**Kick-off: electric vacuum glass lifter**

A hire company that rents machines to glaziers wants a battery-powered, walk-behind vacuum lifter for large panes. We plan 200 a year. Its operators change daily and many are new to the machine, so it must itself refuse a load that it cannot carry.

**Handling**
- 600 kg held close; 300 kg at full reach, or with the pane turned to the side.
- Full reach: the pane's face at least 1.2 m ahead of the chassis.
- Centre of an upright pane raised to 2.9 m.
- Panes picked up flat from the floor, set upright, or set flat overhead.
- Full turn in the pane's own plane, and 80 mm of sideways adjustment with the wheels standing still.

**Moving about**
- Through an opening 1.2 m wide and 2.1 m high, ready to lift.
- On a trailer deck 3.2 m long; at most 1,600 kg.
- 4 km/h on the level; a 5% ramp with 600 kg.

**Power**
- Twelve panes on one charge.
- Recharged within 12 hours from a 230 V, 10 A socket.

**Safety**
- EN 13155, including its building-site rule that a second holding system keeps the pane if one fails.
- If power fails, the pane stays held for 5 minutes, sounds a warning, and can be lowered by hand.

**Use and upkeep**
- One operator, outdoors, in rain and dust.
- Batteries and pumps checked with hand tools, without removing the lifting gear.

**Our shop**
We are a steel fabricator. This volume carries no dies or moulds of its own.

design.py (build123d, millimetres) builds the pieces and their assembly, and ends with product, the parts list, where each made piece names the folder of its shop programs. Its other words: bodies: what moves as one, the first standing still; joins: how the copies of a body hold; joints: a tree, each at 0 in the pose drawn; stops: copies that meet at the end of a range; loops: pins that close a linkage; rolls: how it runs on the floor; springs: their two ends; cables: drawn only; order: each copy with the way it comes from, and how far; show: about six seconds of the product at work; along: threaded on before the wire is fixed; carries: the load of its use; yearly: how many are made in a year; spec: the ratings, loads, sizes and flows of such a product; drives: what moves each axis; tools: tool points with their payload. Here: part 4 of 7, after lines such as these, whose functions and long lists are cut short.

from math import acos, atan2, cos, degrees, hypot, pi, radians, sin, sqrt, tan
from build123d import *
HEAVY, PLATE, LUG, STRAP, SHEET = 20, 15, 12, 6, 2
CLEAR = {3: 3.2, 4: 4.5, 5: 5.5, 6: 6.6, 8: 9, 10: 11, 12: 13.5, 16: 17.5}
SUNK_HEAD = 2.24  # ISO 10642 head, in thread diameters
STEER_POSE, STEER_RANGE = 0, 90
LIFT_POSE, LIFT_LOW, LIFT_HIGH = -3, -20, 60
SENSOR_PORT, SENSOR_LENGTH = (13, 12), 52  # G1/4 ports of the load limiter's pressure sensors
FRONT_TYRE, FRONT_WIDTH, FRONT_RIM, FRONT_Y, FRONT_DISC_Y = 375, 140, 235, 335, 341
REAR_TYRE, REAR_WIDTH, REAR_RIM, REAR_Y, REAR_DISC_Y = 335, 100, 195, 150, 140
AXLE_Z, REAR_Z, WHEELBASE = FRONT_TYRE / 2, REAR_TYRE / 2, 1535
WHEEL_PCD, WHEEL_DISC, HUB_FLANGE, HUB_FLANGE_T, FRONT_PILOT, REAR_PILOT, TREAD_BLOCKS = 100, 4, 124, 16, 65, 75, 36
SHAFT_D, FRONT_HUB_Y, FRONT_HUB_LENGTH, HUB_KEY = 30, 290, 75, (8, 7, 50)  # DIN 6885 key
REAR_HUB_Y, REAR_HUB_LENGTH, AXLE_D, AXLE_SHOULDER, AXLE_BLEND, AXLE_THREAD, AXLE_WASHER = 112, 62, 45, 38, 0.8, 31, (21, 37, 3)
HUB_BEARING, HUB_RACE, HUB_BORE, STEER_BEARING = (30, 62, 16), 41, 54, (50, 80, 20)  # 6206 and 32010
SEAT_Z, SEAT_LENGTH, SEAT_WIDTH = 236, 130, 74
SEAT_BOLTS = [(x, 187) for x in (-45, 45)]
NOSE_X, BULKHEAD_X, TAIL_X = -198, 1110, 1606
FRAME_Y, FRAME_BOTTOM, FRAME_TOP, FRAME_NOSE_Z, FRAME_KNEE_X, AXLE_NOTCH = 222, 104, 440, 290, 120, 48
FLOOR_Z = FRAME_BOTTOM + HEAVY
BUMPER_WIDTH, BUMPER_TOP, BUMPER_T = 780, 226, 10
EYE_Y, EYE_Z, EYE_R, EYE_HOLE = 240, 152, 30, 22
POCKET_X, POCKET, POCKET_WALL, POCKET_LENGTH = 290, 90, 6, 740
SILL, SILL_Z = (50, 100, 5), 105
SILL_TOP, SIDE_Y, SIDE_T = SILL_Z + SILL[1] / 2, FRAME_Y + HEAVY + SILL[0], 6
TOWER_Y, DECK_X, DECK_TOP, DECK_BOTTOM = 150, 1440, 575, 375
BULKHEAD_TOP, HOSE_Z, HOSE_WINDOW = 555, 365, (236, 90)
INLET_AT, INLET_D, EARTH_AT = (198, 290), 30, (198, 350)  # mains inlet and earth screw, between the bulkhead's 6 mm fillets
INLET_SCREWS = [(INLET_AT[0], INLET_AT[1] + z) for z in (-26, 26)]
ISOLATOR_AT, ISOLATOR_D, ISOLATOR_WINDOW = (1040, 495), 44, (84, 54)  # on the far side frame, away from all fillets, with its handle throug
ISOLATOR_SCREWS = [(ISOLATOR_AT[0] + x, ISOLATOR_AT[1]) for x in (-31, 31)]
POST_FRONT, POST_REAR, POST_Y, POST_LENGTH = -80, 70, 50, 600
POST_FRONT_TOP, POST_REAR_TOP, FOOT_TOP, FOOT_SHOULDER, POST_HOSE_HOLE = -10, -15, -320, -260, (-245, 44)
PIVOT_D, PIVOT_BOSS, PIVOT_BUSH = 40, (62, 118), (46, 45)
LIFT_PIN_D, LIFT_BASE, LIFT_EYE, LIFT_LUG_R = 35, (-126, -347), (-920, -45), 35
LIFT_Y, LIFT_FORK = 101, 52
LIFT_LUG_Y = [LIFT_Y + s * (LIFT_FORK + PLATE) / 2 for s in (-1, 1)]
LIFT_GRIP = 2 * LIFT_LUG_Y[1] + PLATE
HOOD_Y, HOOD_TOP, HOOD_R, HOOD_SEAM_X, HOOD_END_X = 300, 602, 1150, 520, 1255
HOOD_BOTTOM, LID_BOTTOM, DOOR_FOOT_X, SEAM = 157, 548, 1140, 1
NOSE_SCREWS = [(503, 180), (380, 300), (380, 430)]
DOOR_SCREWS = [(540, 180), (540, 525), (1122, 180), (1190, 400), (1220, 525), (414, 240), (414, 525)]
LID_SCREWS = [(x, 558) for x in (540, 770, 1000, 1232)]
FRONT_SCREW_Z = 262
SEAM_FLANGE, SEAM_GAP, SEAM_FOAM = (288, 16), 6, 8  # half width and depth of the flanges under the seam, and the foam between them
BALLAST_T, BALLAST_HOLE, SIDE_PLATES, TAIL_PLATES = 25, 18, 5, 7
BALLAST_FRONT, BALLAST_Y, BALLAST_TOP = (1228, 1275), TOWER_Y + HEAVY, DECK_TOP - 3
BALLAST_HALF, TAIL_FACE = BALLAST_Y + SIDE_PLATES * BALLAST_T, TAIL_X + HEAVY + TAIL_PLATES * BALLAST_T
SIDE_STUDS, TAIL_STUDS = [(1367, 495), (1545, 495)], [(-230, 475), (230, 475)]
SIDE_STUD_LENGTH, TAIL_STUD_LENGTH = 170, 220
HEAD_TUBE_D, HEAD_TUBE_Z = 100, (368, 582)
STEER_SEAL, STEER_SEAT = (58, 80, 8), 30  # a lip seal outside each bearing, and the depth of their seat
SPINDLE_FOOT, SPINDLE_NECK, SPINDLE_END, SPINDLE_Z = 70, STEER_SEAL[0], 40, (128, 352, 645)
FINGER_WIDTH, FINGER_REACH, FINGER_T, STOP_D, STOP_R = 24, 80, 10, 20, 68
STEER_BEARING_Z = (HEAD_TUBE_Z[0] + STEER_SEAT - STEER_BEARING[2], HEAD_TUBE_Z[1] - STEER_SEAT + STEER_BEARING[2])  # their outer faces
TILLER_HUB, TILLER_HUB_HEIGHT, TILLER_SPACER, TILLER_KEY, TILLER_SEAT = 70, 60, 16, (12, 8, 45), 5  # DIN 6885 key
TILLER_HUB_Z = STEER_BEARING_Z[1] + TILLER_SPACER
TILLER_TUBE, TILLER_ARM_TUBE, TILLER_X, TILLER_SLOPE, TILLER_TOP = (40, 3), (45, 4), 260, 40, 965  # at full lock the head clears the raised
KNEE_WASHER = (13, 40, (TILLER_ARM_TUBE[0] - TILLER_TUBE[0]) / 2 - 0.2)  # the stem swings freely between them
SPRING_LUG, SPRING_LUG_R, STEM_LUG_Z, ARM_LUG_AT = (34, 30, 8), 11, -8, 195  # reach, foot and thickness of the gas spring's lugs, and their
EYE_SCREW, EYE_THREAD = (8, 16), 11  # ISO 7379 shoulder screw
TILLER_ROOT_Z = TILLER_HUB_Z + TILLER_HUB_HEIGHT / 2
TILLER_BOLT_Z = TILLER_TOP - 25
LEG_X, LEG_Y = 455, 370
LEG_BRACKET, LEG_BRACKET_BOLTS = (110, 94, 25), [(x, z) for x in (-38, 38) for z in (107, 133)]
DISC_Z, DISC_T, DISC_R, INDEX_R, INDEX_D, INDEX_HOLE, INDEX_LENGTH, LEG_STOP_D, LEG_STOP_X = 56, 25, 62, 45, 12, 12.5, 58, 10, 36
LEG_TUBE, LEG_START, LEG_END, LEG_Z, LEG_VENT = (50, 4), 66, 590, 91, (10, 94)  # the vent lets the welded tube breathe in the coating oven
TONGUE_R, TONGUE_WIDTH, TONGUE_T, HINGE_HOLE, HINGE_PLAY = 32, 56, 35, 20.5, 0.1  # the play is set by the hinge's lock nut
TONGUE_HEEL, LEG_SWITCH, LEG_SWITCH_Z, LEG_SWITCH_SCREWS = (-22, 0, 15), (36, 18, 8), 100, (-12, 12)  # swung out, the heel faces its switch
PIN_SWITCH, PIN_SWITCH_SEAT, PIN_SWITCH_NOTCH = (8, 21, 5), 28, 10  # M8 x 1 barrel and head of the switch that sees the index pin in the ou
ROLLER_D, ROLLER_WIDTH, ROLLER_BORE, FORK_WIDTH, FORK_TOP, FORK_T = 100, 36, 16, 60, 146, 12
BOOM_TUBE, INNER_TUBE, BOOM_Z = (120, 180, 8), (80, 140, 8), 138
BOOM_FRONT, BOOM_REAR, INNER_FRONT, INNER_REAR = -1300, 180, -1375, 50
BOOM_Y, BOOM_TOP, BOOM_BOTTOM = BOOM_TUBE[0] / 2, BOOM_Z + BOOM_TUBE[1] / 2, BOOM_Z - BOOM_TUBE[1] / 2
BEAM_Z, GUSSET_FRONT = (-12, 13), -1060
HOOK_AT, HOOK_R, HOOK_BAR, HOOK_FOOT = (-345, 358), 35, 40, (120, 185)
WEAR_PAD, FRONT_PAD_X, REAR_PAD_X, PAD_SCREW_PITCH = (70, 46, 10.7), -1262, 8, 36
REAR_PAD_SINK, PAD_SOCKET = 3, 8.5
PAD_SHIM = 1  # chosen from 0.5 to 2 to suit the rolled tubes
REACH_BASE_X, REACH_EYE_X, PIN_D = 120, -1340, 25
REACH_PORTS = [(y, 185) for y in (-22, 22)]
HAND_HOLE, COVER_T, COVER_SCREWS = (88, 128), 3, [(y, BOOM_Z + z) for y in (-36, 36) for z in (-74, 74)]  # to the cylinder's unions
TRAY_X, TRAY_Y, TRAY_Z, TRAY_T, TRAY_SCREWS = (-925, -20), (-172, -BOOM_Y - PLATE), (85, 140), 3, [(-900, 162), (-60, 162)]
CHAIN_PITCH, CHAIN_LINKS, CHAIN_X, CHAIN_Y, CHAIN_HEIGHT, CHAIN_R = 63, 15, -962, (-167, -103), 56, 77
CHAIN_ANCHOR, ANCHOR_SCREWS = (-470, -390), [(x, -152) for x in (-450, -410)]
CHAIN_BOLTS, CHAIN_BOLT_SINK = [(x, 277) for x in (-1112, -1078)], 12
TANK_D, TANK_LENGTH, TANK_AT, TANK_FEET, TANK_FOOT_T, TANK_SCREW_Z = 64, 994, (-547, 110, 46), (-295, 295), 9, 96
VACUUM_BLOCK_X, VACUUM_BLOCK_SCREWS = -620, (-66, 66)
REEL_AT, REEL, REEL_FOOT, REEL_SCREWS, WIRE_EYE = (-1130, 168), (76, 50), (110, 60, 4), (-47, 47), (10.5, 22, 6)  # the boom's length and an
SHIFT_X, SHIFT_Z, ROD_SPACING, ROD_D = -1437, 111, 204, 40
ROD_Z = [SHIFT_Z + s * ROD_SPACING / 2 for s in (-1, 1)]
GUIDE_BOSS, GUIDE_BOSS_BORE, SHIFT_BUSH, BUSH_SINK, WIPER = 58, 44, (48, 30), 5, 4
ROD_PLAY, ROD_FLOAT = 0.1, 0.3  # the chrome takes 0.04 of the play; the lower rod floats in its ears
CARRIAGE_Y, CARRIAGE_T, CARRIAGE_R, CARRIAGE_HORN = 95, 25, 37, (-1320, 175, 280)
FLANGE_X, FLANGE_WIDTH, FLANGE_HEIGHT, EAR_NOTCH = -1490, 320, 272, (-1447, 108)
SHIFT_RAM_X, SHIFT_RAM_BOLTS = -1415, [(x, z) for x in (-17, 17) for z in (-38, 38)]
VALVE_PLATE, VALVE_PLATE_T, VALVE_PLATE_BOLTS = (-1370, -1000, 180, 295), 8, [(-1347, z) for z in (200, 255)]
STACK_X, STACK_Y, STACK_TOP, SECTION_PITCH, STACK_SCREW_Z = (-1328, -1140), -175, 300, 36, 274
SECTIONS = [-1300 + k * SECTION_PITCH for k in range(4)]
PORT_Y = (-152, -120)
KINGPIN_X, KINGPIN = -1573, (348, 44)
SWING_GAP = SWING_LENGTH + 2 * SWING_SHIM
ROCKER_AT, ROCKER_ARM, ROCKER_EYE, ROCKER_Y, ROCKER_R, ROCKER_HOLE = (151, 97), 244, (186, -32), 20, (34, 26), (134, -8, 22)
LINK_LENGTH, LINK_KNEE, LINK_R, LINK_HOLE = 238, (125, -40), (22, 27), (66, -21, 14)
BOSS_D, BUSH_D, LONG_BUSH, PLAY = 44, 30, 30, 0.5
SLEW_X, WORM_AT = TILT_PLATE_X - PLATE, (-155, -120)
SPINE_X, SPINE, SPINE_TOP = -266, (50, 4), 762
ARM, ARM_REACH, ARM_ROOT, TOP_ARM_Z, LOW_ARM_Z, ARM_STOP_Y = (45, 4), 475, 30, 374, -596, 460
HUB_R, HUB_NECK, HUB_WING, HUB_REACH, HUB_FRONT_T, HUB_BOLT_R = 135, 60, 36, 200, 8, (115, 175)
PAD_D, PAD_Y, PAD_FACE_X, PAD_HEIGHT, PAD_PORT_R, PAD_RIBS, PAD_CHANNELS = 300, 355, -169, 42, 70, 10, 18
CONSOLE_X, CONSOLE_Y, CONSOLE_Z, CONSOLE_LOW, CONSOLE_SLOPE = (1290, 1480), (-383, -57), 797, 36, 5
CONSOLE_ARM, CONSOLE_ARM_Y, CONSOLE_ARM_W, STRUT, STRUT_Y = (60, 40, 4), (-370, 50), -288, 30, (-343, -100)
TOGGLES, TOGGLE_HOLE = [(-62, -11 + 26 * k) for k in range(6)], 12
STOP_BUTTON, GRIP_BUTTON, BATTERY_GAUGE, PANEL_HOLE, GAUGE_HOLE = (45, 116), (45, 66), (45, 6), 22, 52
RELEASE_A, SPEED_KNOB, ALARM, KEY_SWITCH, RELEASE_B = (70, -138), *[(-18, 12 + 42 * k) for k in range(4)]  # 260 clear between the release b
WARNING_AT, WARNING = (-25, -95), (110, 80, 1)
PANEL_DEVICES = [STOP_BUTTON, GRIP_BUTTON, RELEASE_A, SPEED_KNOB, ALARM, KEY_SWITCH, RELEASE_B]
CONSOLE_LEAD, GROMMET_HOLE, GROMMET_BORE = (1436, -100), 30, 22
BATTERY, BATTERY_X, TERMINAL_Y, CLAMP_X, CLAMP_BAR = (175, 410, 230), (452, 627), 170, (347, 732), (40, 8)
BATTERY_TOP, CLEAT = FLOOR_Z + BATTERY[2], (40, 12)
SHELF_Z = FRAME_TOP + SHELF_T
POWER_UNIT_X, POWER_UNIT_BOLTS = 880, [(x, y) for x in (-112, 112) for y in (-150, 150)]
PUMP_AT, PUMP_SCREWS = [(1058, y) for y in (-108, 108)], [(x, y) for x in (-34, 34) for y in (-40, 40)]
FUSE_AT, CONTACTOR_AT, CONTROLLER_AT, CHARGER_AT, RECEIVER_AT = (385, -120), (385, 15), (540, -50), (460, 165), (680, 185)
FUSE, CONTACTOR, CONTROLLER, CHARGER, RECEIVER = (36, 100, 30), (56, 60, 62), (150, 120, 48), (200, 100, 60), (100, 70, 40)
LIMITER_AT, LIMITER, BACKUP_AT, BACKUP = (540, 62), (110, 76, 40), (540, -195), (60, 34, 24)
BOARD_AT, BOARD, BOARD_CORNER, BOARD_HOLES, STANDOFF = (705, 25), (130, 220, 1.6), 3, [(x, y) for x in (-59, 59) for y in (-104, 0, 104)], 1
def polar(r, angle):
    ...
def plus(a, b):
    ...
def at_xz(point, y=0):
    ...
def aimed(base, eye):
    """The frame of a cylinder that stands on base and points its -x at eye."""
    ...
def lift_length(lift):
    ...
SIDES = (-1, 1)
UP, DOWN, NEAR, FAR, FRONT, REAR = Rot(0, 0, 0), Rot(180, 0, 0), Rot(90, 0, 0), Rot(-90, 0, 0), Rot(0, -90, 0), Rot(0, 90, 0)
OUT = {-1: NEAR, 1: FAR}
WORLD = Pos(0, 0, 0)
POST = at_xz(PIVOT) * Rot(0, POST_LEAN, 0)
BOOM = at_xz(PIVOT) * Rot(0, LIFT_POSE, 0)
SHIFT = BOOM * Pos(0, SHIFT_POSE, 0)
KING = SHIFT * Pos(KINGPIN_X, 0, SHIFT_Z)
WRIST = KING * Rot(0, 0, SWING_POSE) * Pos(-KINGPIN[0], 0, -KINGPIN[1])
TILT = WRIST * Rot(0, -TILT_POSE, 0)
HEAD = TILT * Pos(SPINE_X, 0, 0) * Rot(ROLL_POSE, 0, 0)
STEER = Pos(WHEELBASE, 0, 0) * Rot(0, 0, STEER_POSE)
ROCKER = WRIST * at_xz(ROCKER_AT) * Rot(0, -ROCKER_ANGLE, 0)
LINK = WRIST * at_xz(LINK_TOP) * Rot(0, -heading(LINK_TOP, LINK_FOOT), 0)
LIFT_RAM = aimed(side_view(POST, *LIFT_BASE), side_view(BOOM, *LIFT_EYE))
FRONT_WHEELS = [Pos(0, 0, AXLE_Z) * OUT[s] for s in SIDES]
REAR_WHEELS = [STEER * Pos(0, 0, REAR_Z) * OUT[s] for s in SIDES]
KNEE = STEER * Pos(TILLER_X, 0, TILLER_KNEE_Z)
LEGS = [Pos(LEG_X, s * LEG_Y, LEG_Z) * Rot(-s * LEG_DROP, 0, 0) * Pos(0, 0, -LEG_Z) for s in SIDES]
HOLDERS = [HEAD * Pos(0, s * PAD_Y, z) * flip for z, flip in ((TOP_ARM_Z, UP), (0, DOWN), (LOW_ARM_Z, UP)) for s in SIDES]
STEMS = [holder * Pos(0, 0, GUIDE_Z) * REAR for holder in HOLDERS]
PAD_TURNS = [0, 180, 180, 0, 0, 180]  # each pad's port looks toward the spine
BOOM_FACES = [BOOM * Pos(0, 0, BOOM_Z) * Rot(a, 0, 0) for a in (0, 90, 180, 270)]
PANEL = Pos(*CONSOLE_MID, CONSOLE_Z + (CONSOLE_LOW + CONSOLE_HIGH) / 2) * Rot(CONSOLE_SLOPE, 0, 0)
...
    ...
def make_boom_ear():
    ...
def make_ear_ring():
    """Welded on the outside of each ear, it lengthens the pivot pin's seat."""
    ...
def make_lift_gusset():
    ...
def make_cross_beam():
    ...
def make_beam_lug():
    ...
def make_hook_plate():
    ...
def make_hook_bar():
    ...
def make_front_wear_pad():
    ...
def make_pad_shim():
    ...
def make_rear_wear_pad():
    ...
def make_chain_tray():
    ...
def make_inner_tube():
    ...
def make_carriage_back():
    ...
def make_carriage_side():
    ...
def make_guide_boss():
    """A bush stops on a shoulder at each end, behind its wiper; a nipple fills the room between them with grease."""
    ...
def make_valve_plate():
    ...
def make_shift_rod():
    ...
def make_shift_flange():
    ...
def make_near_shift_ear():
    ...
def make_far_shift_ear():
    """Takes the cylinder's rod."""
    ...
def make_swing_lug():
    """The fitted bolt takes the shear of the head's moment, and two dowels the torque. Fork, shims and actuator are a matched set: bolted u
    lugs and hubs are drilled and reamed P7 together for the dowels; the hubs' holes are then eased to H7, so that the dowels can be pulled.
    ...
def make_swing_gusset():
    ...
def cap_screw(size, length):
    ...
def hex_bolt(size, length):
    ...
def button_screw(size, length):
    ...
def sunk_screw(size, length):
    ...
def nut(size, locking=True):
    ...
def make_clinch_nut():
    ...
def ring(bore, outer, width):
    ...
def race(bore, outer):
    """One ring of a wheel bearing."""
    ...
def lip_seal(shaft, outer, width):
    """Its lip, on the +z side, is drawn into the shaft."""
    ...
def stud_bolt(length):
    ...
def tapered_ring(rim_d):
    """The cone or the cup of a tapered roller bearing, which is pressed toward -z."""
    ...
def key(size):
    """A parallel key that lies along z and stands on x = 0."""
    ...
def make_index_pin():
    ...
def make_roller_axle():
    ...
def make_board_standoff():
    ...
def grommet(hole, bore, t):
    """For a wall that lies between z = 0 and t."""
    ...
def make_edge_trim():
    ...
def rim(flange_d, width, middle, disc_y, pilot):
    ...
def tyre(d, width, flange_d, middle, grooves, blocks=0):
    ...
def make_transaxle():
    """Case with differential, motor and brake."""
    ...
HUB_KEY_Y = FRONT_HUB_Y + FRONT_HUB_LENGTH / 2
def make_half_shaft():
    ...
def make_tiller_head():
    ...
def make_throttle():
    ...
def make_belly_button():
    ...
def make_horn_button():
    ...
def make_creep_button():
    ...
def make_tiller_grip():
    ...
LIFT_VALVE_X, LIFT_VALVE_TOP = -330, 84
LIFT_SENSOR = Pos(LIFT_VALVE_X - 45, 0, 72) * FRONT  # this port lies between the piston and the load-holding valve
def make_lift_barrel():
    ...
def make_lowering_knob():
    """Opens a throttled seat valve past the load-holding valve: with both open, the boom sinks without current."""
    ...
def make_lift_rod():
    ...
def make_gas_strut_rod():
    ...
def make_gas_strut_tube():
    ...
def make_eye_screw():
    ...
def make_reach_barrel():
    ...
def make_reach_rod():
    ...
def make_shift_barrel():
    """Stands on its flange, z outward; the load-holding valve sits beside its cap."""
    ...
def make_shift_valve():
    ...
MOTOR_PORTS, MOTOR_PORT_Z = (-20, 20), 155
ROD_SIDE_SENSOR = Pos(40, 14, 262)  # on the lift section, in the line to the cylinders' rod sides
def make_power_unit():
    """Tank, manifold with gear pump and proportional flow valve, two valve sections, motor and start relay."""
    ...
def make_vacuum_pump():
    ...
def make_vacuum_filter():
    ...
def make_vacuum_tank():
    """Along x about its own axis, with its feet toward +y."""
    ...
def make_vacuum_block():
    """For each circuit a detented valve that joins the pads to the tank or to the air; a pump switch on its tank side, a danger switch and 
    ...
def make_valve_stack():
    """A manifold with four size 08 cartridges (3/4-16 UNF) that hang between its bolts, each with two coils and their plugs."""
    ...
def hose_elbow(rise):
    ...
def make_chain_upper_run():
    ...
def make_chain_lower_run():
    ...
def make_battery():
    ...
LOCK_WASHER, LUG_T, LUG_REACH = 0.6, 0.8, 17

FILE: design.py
def make_earth_lug():
    """A crimped ring terminal whose barrel lies along -x."""
    with BuildPart() as p:
        with BuildSketch():
            Circle(5)
            Rectangle(10, 4, align=(Align.MAX, Align.CENTER))
            holes(5.3, (0, 0))
        extrude(amount=LUG_T)
        barrel(4.6, (-LUG_REACH, 0, 2.5), (-9, 0, 2.5))
    return p.part


def make_mains_inlet():
    """Its flange lies on z = 0; a sprung flap shuts its mouth."""
    with BuildPart() as p:
        block((-34, 34), (-20, 20), (0, 4), Mode.ADD, Axis.Z, 8)
        barrel(INLET_D, (0, 0, -HEAVY - 6), (0, 0, 0))
        barrel(INLET_D + 6, (0, 0, 4), (0, 0, 16))
        drilled(CLEAR[5], 4, *[Pos(z - INLET_AT[1], 0, 4) for _, z in INLET_SCREWS])
    return p.part


STUD = 12
ISOLATOR_DEPTH, ISOLATOR_STUDS = 36, (-12, 12)


def make_isolator():
    """Its flange lies on z = 0, with the handle outside and two studs inside."""
    with BuildPart() as p:
        block((-39, 39), (-24, 24), (0, 4), Mode.ADD, Axis.Z, 8)
        barrel(ISOLATOR_D, (0, 0, -ISOLATOR_DEPTH), (0, 0, 14))
        block((-22, 22), (-5, 5), (14, 34), Mode.ADD, Axis.Z, 4)
        for x in ISOLATOR_STUDS:
            barrel(10, (x, 0, -ISOLATOR_DEPTH - STUD), (x, 0, -ISOLATOR_DEPTH))
        drilled(CLEAR[5], 4, *[Pos(x - ISOLATOR_AT[0], 0, 4) for x, _ in ISOLATOR_SCREWS])
    return p.part


def make_pressure_sensor():
    with BuildPart() as p:
        barrel(SENSOR_PORT[0], (0, 0, 2 - SENSOR_PORT[1]), (0, 0, 0))
        hexagon(19, 0, 10)
        barrel(18, (0, 0, 10), (0, 0, 36))
        barrel(14, (0, 0, 36), (0, 0, SENSOR_LENGTH))
    return p.part


WIRE_AT = VALVE_PLATE_BOLTS[0]  # in the far carriage side this thread takes the wire's eye
WIRE_MOUTH = (-REEL_FOOT[0] / 2, REEL_AT[1] - WIRE_AT[1], CARRIAGE_Y + WIRE_EYE[2] / 2 - BOOM_Y)


def make_boom_sensor():
    """A sprung drum pays out a wire to the carriage; an inclinometer lies in the same case."""
    (length, width, t), (d, height) = REEL_FOOT, REEL
    with BuildPart() as p:
        block((-length / 2, length / 2), (-width / 2, width / 2), (0, t), Mode.ADD, Axis.Z, 8)
        revolve(spun((0, 0), (d / 2, 0), (d / 2, height, 4), (0, height)), Axis.Z)
        barrel(10, (0, *WIRE_MOUTH[1:]), WIRE_MOUTH)
        drilled(CLEAR[6], t, *[Pos(x, 0, t) for x in REEL_SCREWS])
    return p.part


def make_leg_switch():
    x, y, z = LEG_SWITCH
    with BuildPart() as p:
        block((-x / 2, x / 2), (-y / 2, y / 2), (0, z), Mode.ADD, Axis.Z, 2)
        with Locations(*[(u, 0, z) for u in LEG_SWITCH_SCREWS]):
            CounterSinkHole(CLEAR[4] / 2, SUNK_HEAD * 2, counter_sink_angle=90)
    return p.part


def make_pin_switch():
    """Screwed in up to its head, its face stands 1 from the index pin."""
    d, length, head = PIN_SWITCH
    with BuildPart() as p:
        barrel(d, (0, 0, -length), (0, 0, 0))
        hexagon(10, 0, head)
    return p.part


def shelf_unit(size, studs=()):
    """A cased unit with two feet, and with terminal studs on top."""
    x, y, z = size
    with BuildPart() as p:
        block((-x / 2, x / 2), (-y / 2, y / 2), (0, z), Mode.ADD, Axis.Z, 4)
        for u, v in feet(size):
            block((u - 9, u + 9), (v - 9, v + 9), (0, 3))
        drilled(CLEAR[5], 3, *[Pos(*at, 3) for at in feet(size)])
        for at in studs:
            barrel(12, (*at, z), (*at, z + STUD))
    return p.part


FUSE_STUDS, CONTACTOR_STUDS = [(0, -30), (0, 30)], [(0, -16), (0, 16)]
CONTROLLER_STUDS = [(-55, 40), (55, -40), (-55, -40), (-20, -40)]  # B+, B-, M1, M2


def panel_device(hole, bezel, height, depth):
    with BuildPart() as p:
        barrel(hole, (0, 0, -depth), (0, 0, 0))
        barrel(bezel, (0, 0, 0), (0, 0, height))
    return p.part


def make_function_switch():
    """Its shoulder lies under the panel."""
    with BuildPart() as p:
        block((-15, 15), (-9, 9), (-SHEET - 22, -SHEET))
        barrel(TOGGLE_HOLE, (0, 0, -SHEET), (0, 0, 9))
        barrel(5, (0, 0, 9), (0, 0, 24))
    return p.part


def make_warning_plate():
    """Tells the operator to watch the hood while the boom is low."""
    with BuildPart() as p:
        with BuildSketch():
            RectangleRounded(*WARNING[:2], 4)
        extrude(amount=WARNING[2])
    return p.part


def make_switch_nut():
    with BuildPart() as p:
        hexagon(15, 0, 3)
        Hole(TOGGLE_HOLE / 2)
    return p.part


# ================================================================ assembly
def across(frame, point, grip, turn=0):
    """Places of a pin that enters from the far side, and of its cap and screw on the near side; its keeper screw lies at turn."""
    end = frame * at_xz(point, -grip / 2) * Rot(0, -turn, 0)
    return end * FAR, end * NEAR


def on_cap(place, kind):
    return place * Pos(0, 0, kind[0])


PIVOT_PIN = across(BOOM, (0, 0), PIVOT_GRIP, 90)
LIFT_PINS = [across(POST, LIFT_BASE, LIFT_GRIP), across(BOOM, LIFT_EYE, LIFT_GRIP, 90)]
REACH_PINS = [across(BOOM, (REACH_BASE_X, BOOM_Z), BOOM_TUBE[0]), across(BOOM, (REACH_EYE_X, BOOM_Z), INNER_TUBE[0])]
TILT_PIN, ROCKER_PIN, ROD_EYE_PIN = across(TILT, (0, 0), TILT_GRIP, 180), across(WRIST, ROCKER_AT, ROCKER_GRIP), across(ROCKER, ROCKER_EYE, EYE_GRIP, 180)
LINK_PINS = [across(LINK, (0, 0), LINK_GRIP), across(LINK, (LINK_LENGTH, 0), LINK_GRIP, 180)]
KEPT_PINS = {"Pivot pin-1": (PIVOT_PIN, PIVOT_D, PIVOT_GRIP), **{f"Lift pin-{k}": (place, LIFT_PIN_D, LIFT_GRIP) for k, place in enumerate(LIFT_PINS, 1)},
             "Tilt pin-1": (TILT_PIN, PIN_D, TILT_GRIP), "Rocker pin-1": (ROCKER_PIN, PIN_D, ROCKER_GRIP), "Rod eye pin-1": (ROD_EYE_PIN, PIN_D, EYE_GRIP),
             **{f"Link pin-{k}": (place, PIN_D, LINK_GRIP) for k, place in enumerate(LINK_PINS, 1)}}
SMALL_CAPS = [cap_at for _, cap_at in (*REACH_PINS, TILT_PIN, ROCKER_PIN, ROD_EYE_PIN, *LINK_PINS)]
MEDIUM_CAPS = [*[wheel * Pos(0, 0, FRONT_HUB_Y + FRONT_HUB_LENGTH) for wheel in FRONT_WHEELS], *[cap_at for _, cap_at in LIFT_PINS]]
LARGE_CAPS = [STEER * Pos(0, 0, TILLER_HUB_Z + TILLER_HUB_HEIGHT), PIVOT_PIN[1], *[SHIFT * Pos(SHIFT_X, s * FLANGE_WIDTH / 2, z) * OUT[s] for s in SIDES for z in ROD_Z]]
BOSSES = [POST * FRONT * FAR, WRIST * FAR, ROCKER * FAR]
HEAD_TUBE = Pos(WHEELBASE, 0, 0) * Rot(0, 0, 90)
GUIDE_BOSSES = [BOOM * Pos(SHIFT_X, 0, z) * turn for z, turn in zip(ROD_Z, (FAR, NEAR))]

GREASED = [*zip(BOSSES, (PIVOT_BOSS[0], BOSS_D, BOSS_D)), (HEAD_TUBE * Pos(0, 0, sum(HEAD_TUBE_Z) / 2), HEAD_TUBE_D), *[(place, GUIDE_BOSS) for place in GUIDE_BOSSES]]
SHIFT_BUSHES = [BOOM * Pos(SHIFT_X, s * (CARRIAGE_Y - BUSH_SINK), z) * OUT[s] for s in SIDES for z in ROD_Z]
PANEL_SCREWS = console_screws(PANEL_HALF)
SEAM_X = HOOD_SEAM_X + (SEAM - SEAM_GAP) / 2
BALLAST_NUTS = [*[at_xz(at, s * (BALLAST_HALF + SHEET)) * OUT[s] for s in SIDES for at in SIDE_STUDS], *[Pos(TAIL_FACE + SHEET, y, z) * REAR for y, z in TAIL_STUDS]]
ARM_STOPS = [HEAD * Pos(ARM[0] / 2, s * ARM_STOP_Y, z) * REAR for z in (TOP_ARM_Z, 0, LOW_ARM_Z) for s in SIDES]
SECOND_KNOBS = [holder * Rot(0, 90, 0) for holder in HOLDERS[:4]]
FRONT_PADS = [BOOM_FACES[k] * Pos(FRONT_PAD_X, y, BOOM_TUBE[1 - k % 2] / 2 - BOOM_TUBE[2] - PAD_SHIM) for k, y in PAD_ROWS]
REAR_PADS = [BOOM_FACES[k] * Pos(REAR_PAD_X, y, INNER_TUBE[1 - k % 2] / 2) for k, y in PAD_ROWS]
STOP_ANGLE = STEER_RANGE + 90 - degrees(acos((FINGER_WIDTH + STOP_D) / 2 / STOP_R))
STEER_BEARINGS = [STEER * Pos(0, 0, z + s * STEER_BEARING[2]) * flip for z, s, flip in zip(STEER_BEARING_Z, (1, -1), (DOWN, UP))]
LEG_SWITCHES = [Pos(LEG_X, s * (LEG_Y - BRACKET_FACE), LEG_SWITCH_Z) * OUT[s] for s in SIDES]
HUB_BEARING_Y = (REAR_HUB_Y, REAR_HUB_Y + REAR_HUB_LENGTH - HUB_BEARING[2])
TILLER_HEAD = STEER * Pos(TILLER_X, 0, TILLER_TOP)
HALF_TURN = Rot(0, 0, 180)
FORK_X = (LEG_END, LEG_END + FORK_T + ROLLER_WIDTH + 2)
SHIFT_RAM = BOOM * Pos(SHIFT_RAM_X, -CARRIAGE_Y, SHIFT_Z) * NEAR
SWING_LUG_Z = (SWING_GAP + PLATE) / 2
TANKS = [BOOM * Pos(TANK_AT[0], s * TANK_AT[1], TANK_AT[2]) * (UP if s < 0 else HALF_TURN) for s in SIDES]
PUMPS = [Pos(*at, FLOOR_Z) * turn for at, turn in zip(PUMP_AT, (HALF_TURN, UP))]
FILTERS = [Pos(*at, FLOOR_Z + 104) for at in PUMP_AT]
# Sections from the front: swing, tilt, rotation, side shift; the last two's hoses leave to the rear
ELBOW_TURNS = [UP, UP, HALF_TURN, Rot(0, 0, 140)]
ELBOW_RISES = [30, 74, 74, 52]
ELBOWS = [[BOOM * Pos(x, y, STACK_TOP) * turn for y in PORT_Y] for x, turn in zip(SECTIONS, ELBOW_TURNS)]
MOTOR_ELBOWS = [TILT * Pos(WORM_AT[0] + x, WORM_AT[1] - 40, MOTOR_PORT_Z) * NEAR * Rot(0, 0, -90) for x in MOTOR_PORTS]
PADS = [stem * Pos(0, 0, PAD_FACE_X) * Rot(0, 0, turn) for stem, turn in zip(STEMS, PAD_TURNS)]
HUB_FRONT_X = -SPINE[0] / 2 - HUB_FRONT_T
MANIFOLD = HEAD * Pos(HUB_FRONT_X, 0, 0) * FRONT
ARM_SIDES = {-1: DOWN, 1: UP}
BOARD_Z = SHELF_Z + STANDOFF
LIFT_BARRELS = [LIFT_RAM * Pos(0, s * LIFT_Y, 0) for s in SIDES]
PRESSURE_SENSORS = [*[place * LIFT_SENSOR for place in LIFT_BARRELS], Pos(POWER_UNIT_X, 0, FLOOR_Z) * ROD_SIDE_SENSOR]
BOOM_SENSOR, WIRE_ANCHOR = BOOM * at_xz(REEL_AT, BOOM_Y) * FAR, BOOM * at_xz(WIRE_AT, CARRIAGE_Y) * FAR
PIN_SWITCHES = [leg * Pos(PIN_SWITCH_SEAT, s * INDEX_R, DISC_Z + DISC_T / 2) * REAR for leg, s in zip(LEGS, SIDES)]
SPRING_LUGS = [KNEE * at_xz(GAS_FOOT) * Rot(0, 90 - TILLER_SLOPE, 0), KNEE * at_xz(GAS_HEAD)]
GAS_SPRING = KNEE * Pos(0, (SPRING_LUG[2] + EYE_SCREW[1]) / 2, 0) * aimed(GAS_FOOT, GAS_HEAD)

if __name__ == "__main__":
    copy = {}

    def one(make, *sizes):
        """Each piece is built once."""
        if (make, sizes) not in copy:
            copy[make, sizes] = make(*sizes)
        return copy[make, sizes]

    assembly = Compound(children=[
        # frame
        *[Pos(0, s * (FRAME_Y + HEAVY / 2), 0) * one(make_main_plate) for s in SIDES],  # Main plate
        Pos(0, 0, FRAME_BOTTOM) * make_floor_plate(),  # Floor plate-1
        *[Pos(sum(BATTERY_X) / 2, 0, FLOOR_Z) * turn * one(make_battery_cleat) for turn in (HALF_TURN, UP)],  # Battery cleat
        Pos(BULKHEAD_X, 0, 0) * make_bulkhead(),  # Bulkhead-1
        Pos(NOSE_X, 0, 0) * make_bumper(),  # Bumper-1
        *[Pos(NOSE_X - BUMPER_T, s * EYE_Y, EYE_Z) * one(make_tow_eye) for s in SIDES],  # Tow eye
        *[Pos(0, 0, SEAT_Z) * turn * one(make_axle_seat) for turn in (HALF_TURN, UP)],  # Axle seat
        Pos(POCKET_X, 0, FRAME_BOTTOM) * make_fork_pocket(),  # Fork pocket-1
        Pos(0, SILL[0] / 2 - SIDE_Y, SILL_Z) * make_left_sill(),  # Left sill-1
        Pos(0, SIDE_Y - SILL[0] / 2, SILL_Z) * make_right_sill(),  # Right sill-1
        *[Pos(LEG_X, s * (SIDE_Y - SILL[2] - PLATE / 2), 0) * one(make_sill_nut_plate) for s in SIDES],  # Sill nut plate
        *[Pos(0, s * (SIDE_Y + SIDE_T / 2), 0) * one(make_side_frame) for s in SIDES],  # Side frame
        *[Pos(0, s * (TOWER_Y + HEAVY / 2), 0) * one(make_tower_plate) for s in SIDES],  # Tower plate
        *[Pos(WHEELBASE, 0, z) * one(make_deck) for z in (DECK_BOTTOM, DECK_TOP - HEAVY)],  # Deck
        Pos(TAIL_X, 0, 0) * make_tail_plate(),  # Tail plate-1
        HEAD_TUBE * Pos(0, 0, HEAD_TUBE_Z[0]) * make_head_tube(),  # Head tube-1
        *[Pos(WHEELBASE, 0, DECK_BOTTOM) * Pos(*polar(STOP_R, s * STOP_ANGLE)) * one(make_steering_stop) for s in SIDES],  # Steering stop
        POST * Pos(POST_FRONT, 0, 0) * make_post_front(),  # Post front-1
        POST * Pos(POST_REAR, 0, 0) * make_post_rear(),  # Post rear-1
        *[POST * Pos(0, s * (POST_Y - LUG / 2), 0) * one(make_post_side) for s in SIDES],  # Post side
        *[POST * Pos((POST_FRONT + POST_REAR) / 2, s * (POST_Y + TOWER_Y) / 2, (FOOT_TOP + FOOT_SHOULDER) / 2 - 8) * Rot(-s * FOOT_SLOPE, 0, 0) * one(make_foot_cover) for s in SIDES],  # Foot cover
        BOSSES[0] * make_pivot_boss(),  # Pivot boss-1
        *[POST * at_xz(LIFT_BASE, s * y) * one(make_base_lug) for s in SIDES for y in LIFT_LUG_Y],  # Base lug
        POST * Pos(POST_REAR + CONSOLE_ARM[0] / 2, 0, CONSOLE_ARM_W) * make_console_arm(),  # Console arm-1
        *[Pos(STRUT_X, y, STRUT_Z) * one(make_console_strut) for y in STRUT_Y],  # Console strut
        *[POST * Pos(0, s * PIVOT_BOSS[1] / 2, 0) * OUT[s] * one(make_pivot_bush) for s in SIDES],  # Pivot bush
        # hood
        WORLD * make_hood_crown(),  # Hood crown-1
        WORLD * make_left_shoulder(),  # Left shoulder-1
        WORLD * make_right_shoulder(),  # Right shoulder-1
        Pos(NOSE_X, 0, 0) * make_hood_front(),  # Hood front-1
        Pos(0, -HOOD_INNER_Y, 0) * make_left_hood_side(),  # Left hood side-1
        Pos(0, HOOD_INNER_Y, 0) * make_right_hood_side(),  # Right hood side-1
        Pos(0, -HOOD_INNER_Y, 0) * make_left_door(),  # Left door-1
        Pos(0, HOOD_INNER_Y, 0) * make_right_door(),  # Right door-1
        WORLD * make_lid(),  # Lid-1
        *[Pos(x, 0, 0) * one(make_seam_flange) for x in (SEAM_X - SHEET, SEAM_X + SEAM_GAP)],  # Seam flange
        Pos(SEAM_X, 0, 0) * seam_band(SEAM_FOAM),  # Seam seal-1
        *[at_xz(at, s * HOOD_Y) * OUT[s] * one(button_screw, 6, 8) for s in SIDES for at in NOSE_SCREWS + DOOR_SCREWS + LID_SCREWS],  # Hood screw
        *[Pos(NOSE_X - SHEET, s * (FRAME_Y + HEAVY / 2), FRONT_SCREW_Z) * FRONT * one(button_screw, 6, 8) for s in SIDES],  # Hood screw
        # ballast
        *[Pos(0, s * (BALLAST_Y + (k + 0.5) * BALLAST_T), 0) * one(make_side_ballast) for s in SIDES for k in range(SIDE_PLATES)],  # Side ballast
        Pos(0, -BALLAST_Y, 0) * make_left_ballast_cover(),  # Left ballast cover-1
        Pos(0, BALLAST_Y, 0) * make_right_ballast_cover(),  # Right ballast cover-1
        *[at_xz(at, s * (TOWER_Y + SIDE_STUD_LENGTH)) * OUT[s] * one(stud_bolt, SIDE_STUD_LENGTH) for s in SIDES for at in SIDE_STUDS],  # Side ballast bolt
        *[Pos(TAIL_X + HEAVY + k * BALLAST_T, 0, 0) * one(make_tail_ballast) for k in range(TAIL_PLATES)],  # Tail ballast
        WORLD * make_tail_cover(),  # Tail cover-1
        *[Pos(TAIL_X + TAIL_STUD_LENGTH, y, z) * REAR * one(stud_bolt, TAIL_STUD_LENGTH) for y, z in TAIL_STUDS],  # Tail ballast bolt
        *[place * one(nut, 16) for place in BALLAST_NUTS],  # Ballast nut
        # driven axle
        WORLD * make_transaxle(),  # Transaxle-1
        *[wheel * one(make_half_shaft) for wheel in FRONT_WHEELS],  # Half shaft
        *[Pos(x, s * y, SEAT_Z + PLATE) * one(cap_screw, 12, 35) for s in SIDES for x, y in SEAT_BOLTS],  # Axle bolt
        *[wheel * Pos(SHAFT_D / 2 - 4, 0, HUB_KEY_Y) * one(key, HUB_KEY) for wheel in FRONT_WHEELS],  # Hub key
        *[wheel * one(make_front_hub) for wheel in FRONT_WHEELS],  # Front hub
        *[wheel * one(rim, FRONT_RIM, FRONT_WIDTH, FRONT_Y, FRONT_DISC_Y, FRONT_PILOT) for wheel in FRONT_WHEELS],  # Front rim
        *[wheel * one(tyre, FRONT_TYRE, FRONT_WIDTH, FRONT_RIM, FRONT_Y, (-42, -14, 14, 42), TREAD_BLOCKS) for wheel in FRONT_WHEELS],  # Front tyre
        *[wheel * Pos(*at, y + WHEEL_DISC) * one(hex_bolt, 12, 20) for wheels, y in ((FRONT_WHEELS, FRONT_DISC_Y), (REAR_WHEELS, REAR_DISC_Y)) for wheel in wheels for at in circle_of(WHEEL_PCD, 4, 0)],  # Wheel bolt
        # steering
        STEER * make_spindle(),  # Spindle-1
        REAR_WHEELS[1] * make_rear_axle(),  # Rear axle-1
        STEER * Pos(0, 0, SPINDLE_Z[1]) * make_steering_finger(),  # Steering finger-1
        *[place * one(tapered_ring, STEER_BEARING[0]) for place in STEER_BEARINGS],  # Steering cone
        *[place * one(tapered_ring, STEER_BEARING[1]) for place in STEER_BEARINGS],  # Steering cup
        *[place * Pos(0, 0, STEER_BEARING[2] + 1) * one(lip_seal, *STEER_SEAL) for place in STEER_BEARINGS],  # Steering seal
        STEER * Pos(0, 0, STEER_BEARING_Z[1]) * make_tiller_spacer(),  # Tiller spacer-1
        STEER * Pos(SPINDLE_END / 2 - TILLER_SEAT, 0, TILLER_KEY_Z) * key(TILLER_KEY),  # Tiller key-1
        STEER * Pos(0, 0, TILLER_HUB_Z) * make_tiller_hub(),  # Tiller hub-1
        STEER * Pos(TILLER_HUB / 2, 0, TILLER_ROOT_Z) * Rot(0, 90 - TILLER_SLOPE, 0) * make_tiller_arm(),  # Tiller arm-1
        *[KNEE * Pos(0, s * (TILLER_ARM_TUBE[0] + STRAP) / 2, 0) * one(make_tiller_cheek) for s in SIDES],  # Tiller cheek
        KNEE * at_xz(KNEE_STOP) * FAR * make_tiller_stop(),  # Tiller stop-1
        KNEE * make_tiller_stem(),  # Tiller stem-1
        KNEE * FAR * make_tiller_boss(),  # Tiller boss-1
        *[KNEE * Pos(0, s * TILLER_ARM_TUBE[0] / 2, 0) * OUT[-s] * one(ring, *KNEE_WASHER) for s in SIDES],  # Thrust washer
        *[place * one(make_tiller_lug) for place in SPRING_LUGS],  # Tiller lug
        GAS_SPRING * make_gas_strut_rod(),  # Gas strut rod-1
        GAS_SPRING * Pos(-gas_length(0), 0, 0) * make_gas_strut_tube(),  # Gas strut tube-1
        *[place * Pos(0, SPRING_LUG[2] / 2, 0) * FAR * one(make_eye_screw) for place in SPRING_LUGS],  # Eye screw
        KNEE * NEAR * Pos(0, 0, TILLER_ARM_TUBE[0] / 2 + STRAP) * one(hex_bolt, 12, 80),  # Knee bolt-1
        KNEE * FAR * Pos(0, 0, TILLER_ARM_TUBE[0] / 2 + STRAP) * one(nut, 12),  # Knee nut-1
        TILLER_HEAD * make_tiller_head(),  # Tiller head-1
        *[TILLER_HEAD * turn * one(make_throttle) for turn in (HALF_TURN, UP)],  # Throttle
        *[TILLER_HEAD * turn * one(make_tiller_grip) for turn in (HALF_TURN, UP)],  # Tiller grip
        TILLER_HEAD * make_belly_button(),  # Belly button-1
        TILLER_HEAD * Pos(-34, 0, 140) * FRONT * make_horn_button(),  # Horn button-1
        *[TILLER_HEAD * Pos(-34, s * 62, 72) * FRONT * one(make_creep_button) for s in SIDES],  # Creep button
        STEER * Pos(TILLER_X + TILLER_TUBE[0] / 2, 0, TILLER_BOLT_Z) * REAR * one(cap_screw, 8, 16),  # Tiller screw-1
        *[wheel * one(make_rear_hub) for wheel in REAR_WHEELS],  # Rear hub
        *[wheel * Pos(0, 0, y) * one(race, HUB_BEARING[0], HUB_RACE) for wheel in REAR_WHEELS for y in HUB_BEARING_Y],  # Hub inner ring
        *[wheel * Pos(0, 0, y) * one(race, HUB_RACE, HUB_BEARING[1]) for wheel in REAR_WHEELS for y in HUB_BEARING_Y],  # Hub outer ring
        *[wheel * Pos(0, 0, REAR_HUB_Y + HUB_BEARING[2]) * one(make_hub_spacer) for wheel in REAR_WHEELS],  # Hub spacer
        *[wheel * Pos(0, 0, REAR_HUB_Y + REAR_HUB_LENGTH) * one(ring, *AXLE_WASHER) for wheel in REAR_WHEELS],  # Axle washer
        *[wheel * Pos(0, 0, REAR_HUB_Y + REAR_HUB_LENGTH + AXLE_WASHER[2]) * one(nut, 20) for wheel in REAR_WHEELS],  # Axle nut
        *[wheel * one(rim, REAR_RIM, REAR_WIDTH, REAR_Y, REAR_DISC_Y, REAR_PILOT) for wheel in REAR_WHEELS],  # Rear rim
        *[wheel * one(tyre, REAR_TYRE, REAR_WIDTH, REAR_RIM, REAR_Y, (-22, 0, 22)) for wheel in REAR_WHEELS],  # Rear tyre
        # stabilisers
        *[Pos(LEG_X, s * (SIDE_Y + SIDE_T + LEG_BRACKET[2] / 2), 0) * turn * one(make_leg_bracket) for s, turn in zip(SIDES, (HALF_TURN, UP))],  # Leg bracket
        *[leg * Pos(0, 0, DISC_Z + DISC_T / 2) * flip * one(make_index_disc) for leg, flip in zip(LEGS, (UP, DOWN))],  # Index disc
        *[Pos(LEG_X + x, s * (LEG_Y - BRACKET_FACE), z) * OUT[s] * one(hex_bolt, 12, 50) for s in SIDES for x, z in LEG_BRACKET_BOLTS],  # Leg bolt
        *[place * one(make_leg_switch) for place in LEG_SWITCHES],  # Leg switch
        *[place * Pos(x, 0, LEG_SWITCH[2]) * one(sunk_screw, 4, 16) for place in LEG_SWITCHES for x in LEG_SWITCH_SCREWS],  # Leg switch screw
        *[place * one(make_pin_switch) for place in PIN_SWITCHES],  # Pin switch
        *[leg * Pos(x, -s * y, DISC_Z + DISC_T) * one(make_leg_stop) for leg, s in zip(LEGS, SIDES) for x, y in LEG_STOPS],  # Leg stop
        *[leg * Pos(0, 0, TONGUE_Z) * one(make_leg_tongue) for leg in LEGS],  # Leg tongue
        *[leg * Pos(0, 0, LEG_Z) * one(make_leg_end) for leg in LEGS],  # Leg end
        *[leg * Pos(0, 0, LEG_Z) * one(make_leg_tube) for leg in LEGS],  # Leg tube
        *[leg * Pos(FORK_X[0], 0, LEG_Z) * one(make_inner_roller_cheek) for leg in LEGS],  # Inner roller cheek
        *[leg * Pos(FORK_X[1], 0, LEG_Z) * one(make_outer_roller_cheek) for leg in LEGS],  # Outer roller cheek
        *[leg * Pos(LEG_END, 0, FORK_TOP) * one(make_roller_bridge) for leg in LEGS],  # Roller bridge
        *[leg * Pos((sum(FORK_X) + FORK_T) / 2, 0, LEG_Z) * REAR * one(make_roller) for leg in LEGS],  # Roller
        *[leg * Pos(FORK_X[1] + FORK_T, 0, LEG_Z) * REAR * one(make_roller_axle) for leg in LEGS],  # Roller axle
        *[leg * Pos(0, 0, DISC_Z) * DOWN * one(hex_bolt, 20, 90) for leg in LEGS],  # Hinge bolt
        *[leg * Pos(0, 0, DISC_Z + DISC_T + TONGUE_T + HINGE_PLAY) * one(nut, 20) for leg in LEGS],  # Hinge nut
        *[leg * Pos(INDEX_R, 0, TONGUE_Z + TONGUE_T) * one(make_index_pin) for leg in LEGS],  # Index pin
        # power
        *[Pos(x, 0, FLOOR_Z) * one(make_battery) for x in BATTERY_X],  # Battery
        Pos(0, 0, BATTERY_TOP) * make_battery_clamp(),  # Battery clamp-1
        *[Pos(x, 0, BATTERY_TOP + CLAMP_BAR[1]) * one(hex_bolt, 8, 260) for x in CLAMP_X],  # Battery bolt
        Pos(POWER_UNIT_X, 0, FLOOR_Z) * make_power_unit(),  # Power unit-1
        *[Pos(POWER_UNIT_X + x, y, FLOOR_Z + 6) * one(cap_screw, 8, 20) for x, y in POWER_UNIT_BOLTS],  # Power unit screw
        *[place * one(make_vacuum_pump) for place in PUMPS],  # Vacuum pump
        *[place * Pos(*at, 4) * one(cap_screw, 6, 16) for place in PUMPS for at in PUMP_SCREWS],  # Pump screw
        *[place * one(make_vacuum_filter) for place in FILTERS],  # Vacuum filter
        Pos(0, 0, FRAME_TOP) * make_shelf(),  # Shelf-1
        *[Pos(*at, SHELF_Z) * one(cap_screw, 8, 16) for at in SHELF_SCREWS],  # Shelf screw
        Pos(BULKHEAD_X, 0, HOSE_Z) * make_edge_trim(),  # Edge trim-1
        Pos(BULKHEAD_X + HEAVY, *INLET_AT) * REAR * make_mains_inlet(),  # Mains inlet-1
        at_xz(ISOLATOR_AT, SIDE_Y + SIDE_T) * FAR * make_isolator(),  # Battery isolator-1
        *[Pos(BULKHEAD_X + HEAVY + 4, *at) * REAR * one(cap_screw, 5, 12) for at in INLET_SCREWS],  # Inlet screw
        *[at_xz(at, SIDE_Y + SIDE_T + 4) * FAR * one(cap_screw, 5, 12) for at in ISOLATOR_SCREWS],  # Inlet screw
        Pos(BULKHEAD_X, *EARTH_AT) * FRONT * one(ring, 5.3, 10, LOCK_WASHER),  # Earth lock washer-1
        Pos(BULKHEAD_X - LOCK_WASHER, *EARTH_AT) * FRONT * make_earth_lug(),  # Earth lug-1
        Pos(BULKHEAD_X - LOCK_WASHER - LUG_T, *EARTH_AT) * FRONT * one(cap_screw, 5, 10),  # Earth screw-1
        Pos(*FUSE_AT, SHELF_Z) * shelf_unit(FUSE, FUSE_STUDS),  # Main fuse-1
        Pos(*CONTACTOR_AT, SHELF_Z) * shelf_unit(CONTACTOR, CONTACTOR_STUDS),  # Contactor-1
        Pos(*CONTROLLER_AT, SHELF_Z) * shelf_unit(CONTROLLER, CONTROLLER_STUDS),  # Traction controller-1
        Pos(*CHARGER_AT, SHELF_Z) * shelf_unit(CHARGER),  # Charger-1
        Pos(*RECEIVER_AT, SHELF_Z) * shelf_unit(RECEIVER),  # Radio receiver-1
        Pos(*LIMITER_AT, SHELF_Z) * shelf_unit(LIMITER),  # Load limiter-1
        Pos(*BACKUP_AT, SHELF_Z) * shelf_unit(BACKUP),  # Alarm battery-1
        *[Pos(*at, SHELF_Z + 3) * one(cap_screw, 5, 8) for at in UNIT_SCREWS],  # Unit screw
        *[Pos(*plus(BOARD_AT, at), SHELF_Z) * one(make_board_standoff) for at in BOARD_HOLES],  # Board standoff
        Pos(*BOARD_AT, BOARD_Z) * make_valve_board(),  # Valve board-1
        *[Pos(*plus(BOARD_AT, at), BOARD_Z + BOARD[2]) * one(button_screw, 3, 6) for at in BOARD_HOLES],  # Board screw
        # the load limiter's sensors
        *[place * one(make_pressure_sensor) for place in PRESSURE_SENSORS],  # Pressure sensor
        BOOM_SENSOR * make_boom_sensor(),  # Boom sensor-1
        *[BOOM_SENSOR * Pos(x, 0, REEL_FOOT[2]) * one(cap_screw, 6, 12) for x in REEL_SCREWS],  # Boom sensor screw
        WIRE_ANCHOR * ring(*WIRE_EYE),  # Wire eye-1
        WIRE_ANCHOR * Pos(0, 0, WIRE_EYE[2]) * one(cap_screw, 10, 25),  # Wire eye screw-1
        # console
        WORLD * make_console_box(),  # Console box-1
        Pos(*CONSOLE_LEAD, CONSOLE_Z) * grommet(GROMMET_HOLE, GROMMET_BORE, SHEET),  # Console grommet-1
        *[Pos(*at, CONSOLE_Z + SHEET) * one(button_screw, 8, 16) for at in CONSOLE_BOLTS],  # Console bolt
        PANEL * make_console_panel(),  # Console panel-1
        PANEL * Pos(*WARNING_AT) * make_warning_plate(),  # Warning plate-1
        *[place * Pos(0, 0, -2 * SHEET) * DOWN * one(make_clinch_nut) for place in PANEL_SCREWS],  # Clinch nut
        *[place * one(button_screw, 4, 6) for place in PANEL_SCREWS],  # Panel screw
        *[PANEL * Pos(*at) * one(make_function_switch) for at in TOGGLES],  # Function switch
        *[PANEL * Pos(*at) * one(make_switch_nut) for at in TOGGLES],  # Switch nut
        PANEL * Pos(*STOP_BUTTON) * panel_device(PANEL_HOLE, 38, 18, 40),  # Stop button-1
        PANEL * Pos(*KEY_SWITCH) * panel_device(PANEL_HOLE, 29, 10, 38),  # Key switch-1
        PANEL * Pos(*ALARM) * panel_device(PANEL_HOLE, 29, 12, 34),  # Alarm-1
        PANEL * Pos(*GRIP_BUTTON) * panel_device(PANEL_HOLE, 29, 10, 30),  # Grip button-1
        *[PANEL * Pos(*at) * one(panel_device, PANEL_HOLE, 29, 14, 30) for at in (RELEASE_A, RELEASE_B)],  # Release button
        PANEL * Pos(*SPEED_KNOB) * panel_device(PANEL_HOLE, 29, 18, 30),  # Speed knob-1

        PANEL * Pos(*BATTERY_GAUGE) * panel_device(GAUGE_HOLE, 58, 4, 26),  # Battery gauge-1
        *[PANEL * Pos(*at, -SHEET) * DOWN * one(ring, PANEL_HOLE, 29, 6) for at in PANEL_DEVICES],  # Ring nut
        PANEL * Pos(*BATTERY_GAUGE, -SHEET) * DOWN * ring(GAUGE_HOLE, 62, 8),  # Gauge nut-1
        # outer boom
        BOOM_FACES[0] * make_boom_tube(),  # Boom tube-1
        *[face * Pos(0, 0, BOOM_TUBE[1] / 2) * one(make_collar_strap) for face in BOOM_FACES[::2]],  # Collar strap
        *[face * Pos(0, 0, BOOM_Y) * one(make_collar_cheek) for face in BOOM_FACES[1::2]],  # Collar cheek
        BOOM * Pos(BOOM_REAR, 0, 0) * make_boom_end(),  # Boom end-1
        BOOM * Pos(BOOM_REAR + STRAP, 0, 0) * make_boom_cover(),  # Boom cover-1
        *[BOOM * Pos(BOOM_REAR + STRAP + COVER_T, y, z) * REAR * one(button_screw, 6, 10) for y, z in COVER_SCREWS],  # Boom cover screw
        *[BOOM * Pos(BOOM_REAR + STRAP, y, z) * REAR * one(grommet, GROMMET_HOLE, GROMMET_BORE, COVER_T) for y, z in REACH_PORTS],  # Boom grommet
        *[BOOM * Pos(0, s * (BOOM_Y + PLATE / 2), 0) * one(make_boom_ear) for s in SIDES],  # Boom ear
        *[BOOM * Pos(0, s * (PIVOT_GRIP - LUG) / 2, 0) * one(make_ear_ring) for s in SIDES],  # Ear ring
        *[BOOM * Pos(0, s * LIFT_LUG_Y[0], 0) * one(make_lift_gusset) for s in SIDES],  # Lift gusset
        BOOM * Pos(LIFT_EYE[0], 0, BEAM_Z[0]) * make_cross_beam(),  # Cross beam-1
        *[BOOM * Pos(0, s * LIFT_LUG_Y[1], 0) * one(make_beam_lug) for s in SIDES],  # Beam lug
        *[BOOM * at_xz(HOOK_AT, s * (BOOM_Y + LUG / 2)) * one(make_hook_plate) for s in SIDES],  # Hook plate
        BOOM * at_xz(HOOK_AT) * FAR * make_hook_bar(),  # Hook bar-1
        PIVOT_PIN[0] * make_pivot_pin(),  # Pivot pin-1
        *[place * one(make_lift_barrel) for place in LIFT_BARRELS],  # Lift barrel
        *[place * Pos(LIFT_VALVE_X + 25, 0, LIFT_VALVE_TOP) * one(make_lowering_knob) for place in LIFT_BARRELS],  # Lowering knob
        *[LIFT_RAM * Pos(-lift_length(LIFT_POSE), s * LIFT_Y, 0) * one(make_lift_rod) for s in SIDES],  # Lift rod
        *[place * one(make_lift_pin) for place, _ in LIFT_PINS],  # Lift pin
        *[place * one(make_pad_shim) for place in FRONT_PADS + REAR_PADS],  # Pad shim
        *[place * Pos(0, 0, -WEAR_PAD[2]) * one(make_front_wear_pad) for place in FRONT_PADS],  # Front wear pad
        *[BOOM_FACES[0] * place * one(button_screw, 8, 25) for place in round_tube(COLLAR, FRONT_PAD_X)],  # Collar screw
        BOOM * Pos(REACH_BASE_X, 0, BOOM_Z) * make_reach_barrel(),  # Reach barrel-1
        BOOM * Pos(REACH_EYE_X, 0, BOOM_Z) * make_reach_rod(),  # Reach rod-1
        REACH_PINS[0][0] * make_reach_base_pin(),  # Reach base pin-1
        REACH_PINS[1][0] * make_reach_eye_pin(),  # Reach eye pin-1
        *[place * one(make_vacuum_tank) for place in TANKS],  # Vacuum tank
        *[BOOM_FACES[0] * place * Pos(0, 0, TANK_FOOT_T) * one(button_screw, 8, 16) for place in TANK_SCREWS],  # Tank screw
        BOOM * Pos(VACUUM_BLOCK_X, 0, BOOM_TOP) * make_vacuum_block(),  # Vacuum valve block-1
        *[BOOM * Pos(VACUUM_BLOCK_X + x, 0, BOOM_TOP + 5) * one(cap_screw, 6, 12) for x in VACUUM_BLOCK_SCREWS],  # Vacuum block screw
        BOOM * make_chain_tray(),  # Chain tray-1
        *[BOOM * at_xz(at, TRAY_Y[1] - TRAY_T) * NEAR * one(button_screw, 8, 16) for at in TRAY_SCREWS],  # Tray screw
        BOOM * make_chain_lower_run(),  # Chain lower run-1
        BOOM * make_chain_upper_run(),  # Chain upper run-1
        *[BOOM * Pos(*at, TRAY_Z[0] + TRAY_T + 12) * one(cap_screw, 6, 25) for at in ANCHOR_SCREWS],  # Anchor screw
        *[BOOM * Pos(*at, TRAY_Z[0]) * DOWN * one(nut, 6) for at in ANCHOR_SCREWS],  # Anchor nut
        # inner boom
        BOOM_FACES[0] * make_inner_tube(),  # Inner tube-1
        BOOM * Pos(INNER_FRONT, 0, 0) * make_carriage_back(),  # Carriage back-1
        *[BOOM * Pos(0, s * (CARRIAGE_Y - CARRIAGE_T / 2), 0) * one(make_carriage_side) for s in SIDES],  # Carriage side
        *[place * one(make_guide_boss) for place in GUIDE_BOSSES],  # Guide boss
        *[place * one(make_shift_bush) for place in SHIFT_BUSHES],  # Shift bush
        *[place * one(lip_seal, ROD_D - ROD_PLAY, SHIFT_BUSH[0], WIPER) for place in SHIFT_BUSHES],  # Rod wiper
        *[place * Pos(0, 0, PAD_SHIM) * one(make_rear_wear_pad) for place in REAR_PADS],  # Rear wear pad
        *[BOOM_FACES[0] * place * one(sunk_screw, 6, 16) for place in round_tube(INNER_TUBE, REAR_PAD_X, PAD_SHIM + WEAR_PAD[2] - REAR_PAD_SINK)],  # Wear pad screw
        BOOM * Pos(0, -CARRIAGE_Y, 0) * make_valve_plate(),  # Valve plate-1
        *[BOOM * at_xz(at, CHAIN_Y[1]) * NEAR * one(cap_screw, 10, 25) for at in VALVE_PLATE_BOLTS],  # Valve plate bolt
        BOOM * make_valve_stack(),  # Valve stack-1
        *[place * one(hose_elbow, ELBOW_RISES[0]) for place in ELBOWS[0]],  # Low elbow
        *[place * one(hose_elbow, ELBOW_RISES[3]) for place in ELBOWS[3]],  # Middle elbow
        *[place * one(hose_elbow, ELBOW_RISES[2]) for place in ELBOWS[1] + ELBOWS[2]],  # High elbow
        *[BOOM * Pos(x, STACK_Y, STACK_SCREW_Z) * NEAR * one(hex_bolt, 8, 80) for x in SECTIONS],  # Stack bolt
        *[BOOM * at_xz(at, CHAIN_Y[0] + CHAIN_BOLT_SINK) * NEAR * one(cap_screw, 8, 60) for at in CHAIN_BOLTS],  # Chain bolt
        SHIFT_RAM * make_shift_barrel(),  # Shift barrel-1
        SHIFT_RAM * make_shift_valve(),  # Shift valve-1
        *[SHIFT_RAM * Pos(*at, 12) * one(cap_screw, 8, 30) for at in SHIFT_RAM_BOLTS],  # Shift cylinder screw
        # side shift frame
        SHIFT * Pos(FLANGE_X, 0, SHIFT_Z) * make_shift_flange(),  # Shift flange-1
        SHIFT * Pos(0, (PLATE - FLANGE_WIDTH) / 2, SHIFT_Z) * make_near_shift_ear(),  # Near shift ear-1
        SHIFT * Pos(0, (FLANGE_WIDTH - PLATE) / 2, SHIFT_Z) * make_far_shift_ear(),  # Far shift ear-1
        *[KING * flip * Pos(0, 0, SWING_LUG_Z) * one(make_swing_lug) for flip in (DOWN, UP)],  # Swing lug
        *[KING * flip * Pos(FLANGE_X - KINGPIN_X, s * 58, SWING_GAP / 2 + PLATE) * one(make_swing_gusset) for flip in (DOWN, UP) for s in SIDES],  # Swing gusset
        *[SHIFT * Pos(SHIFT_X, 0, z) * FAR * one(make_shift_rod) for z in ROD_Z],  # Shift rod
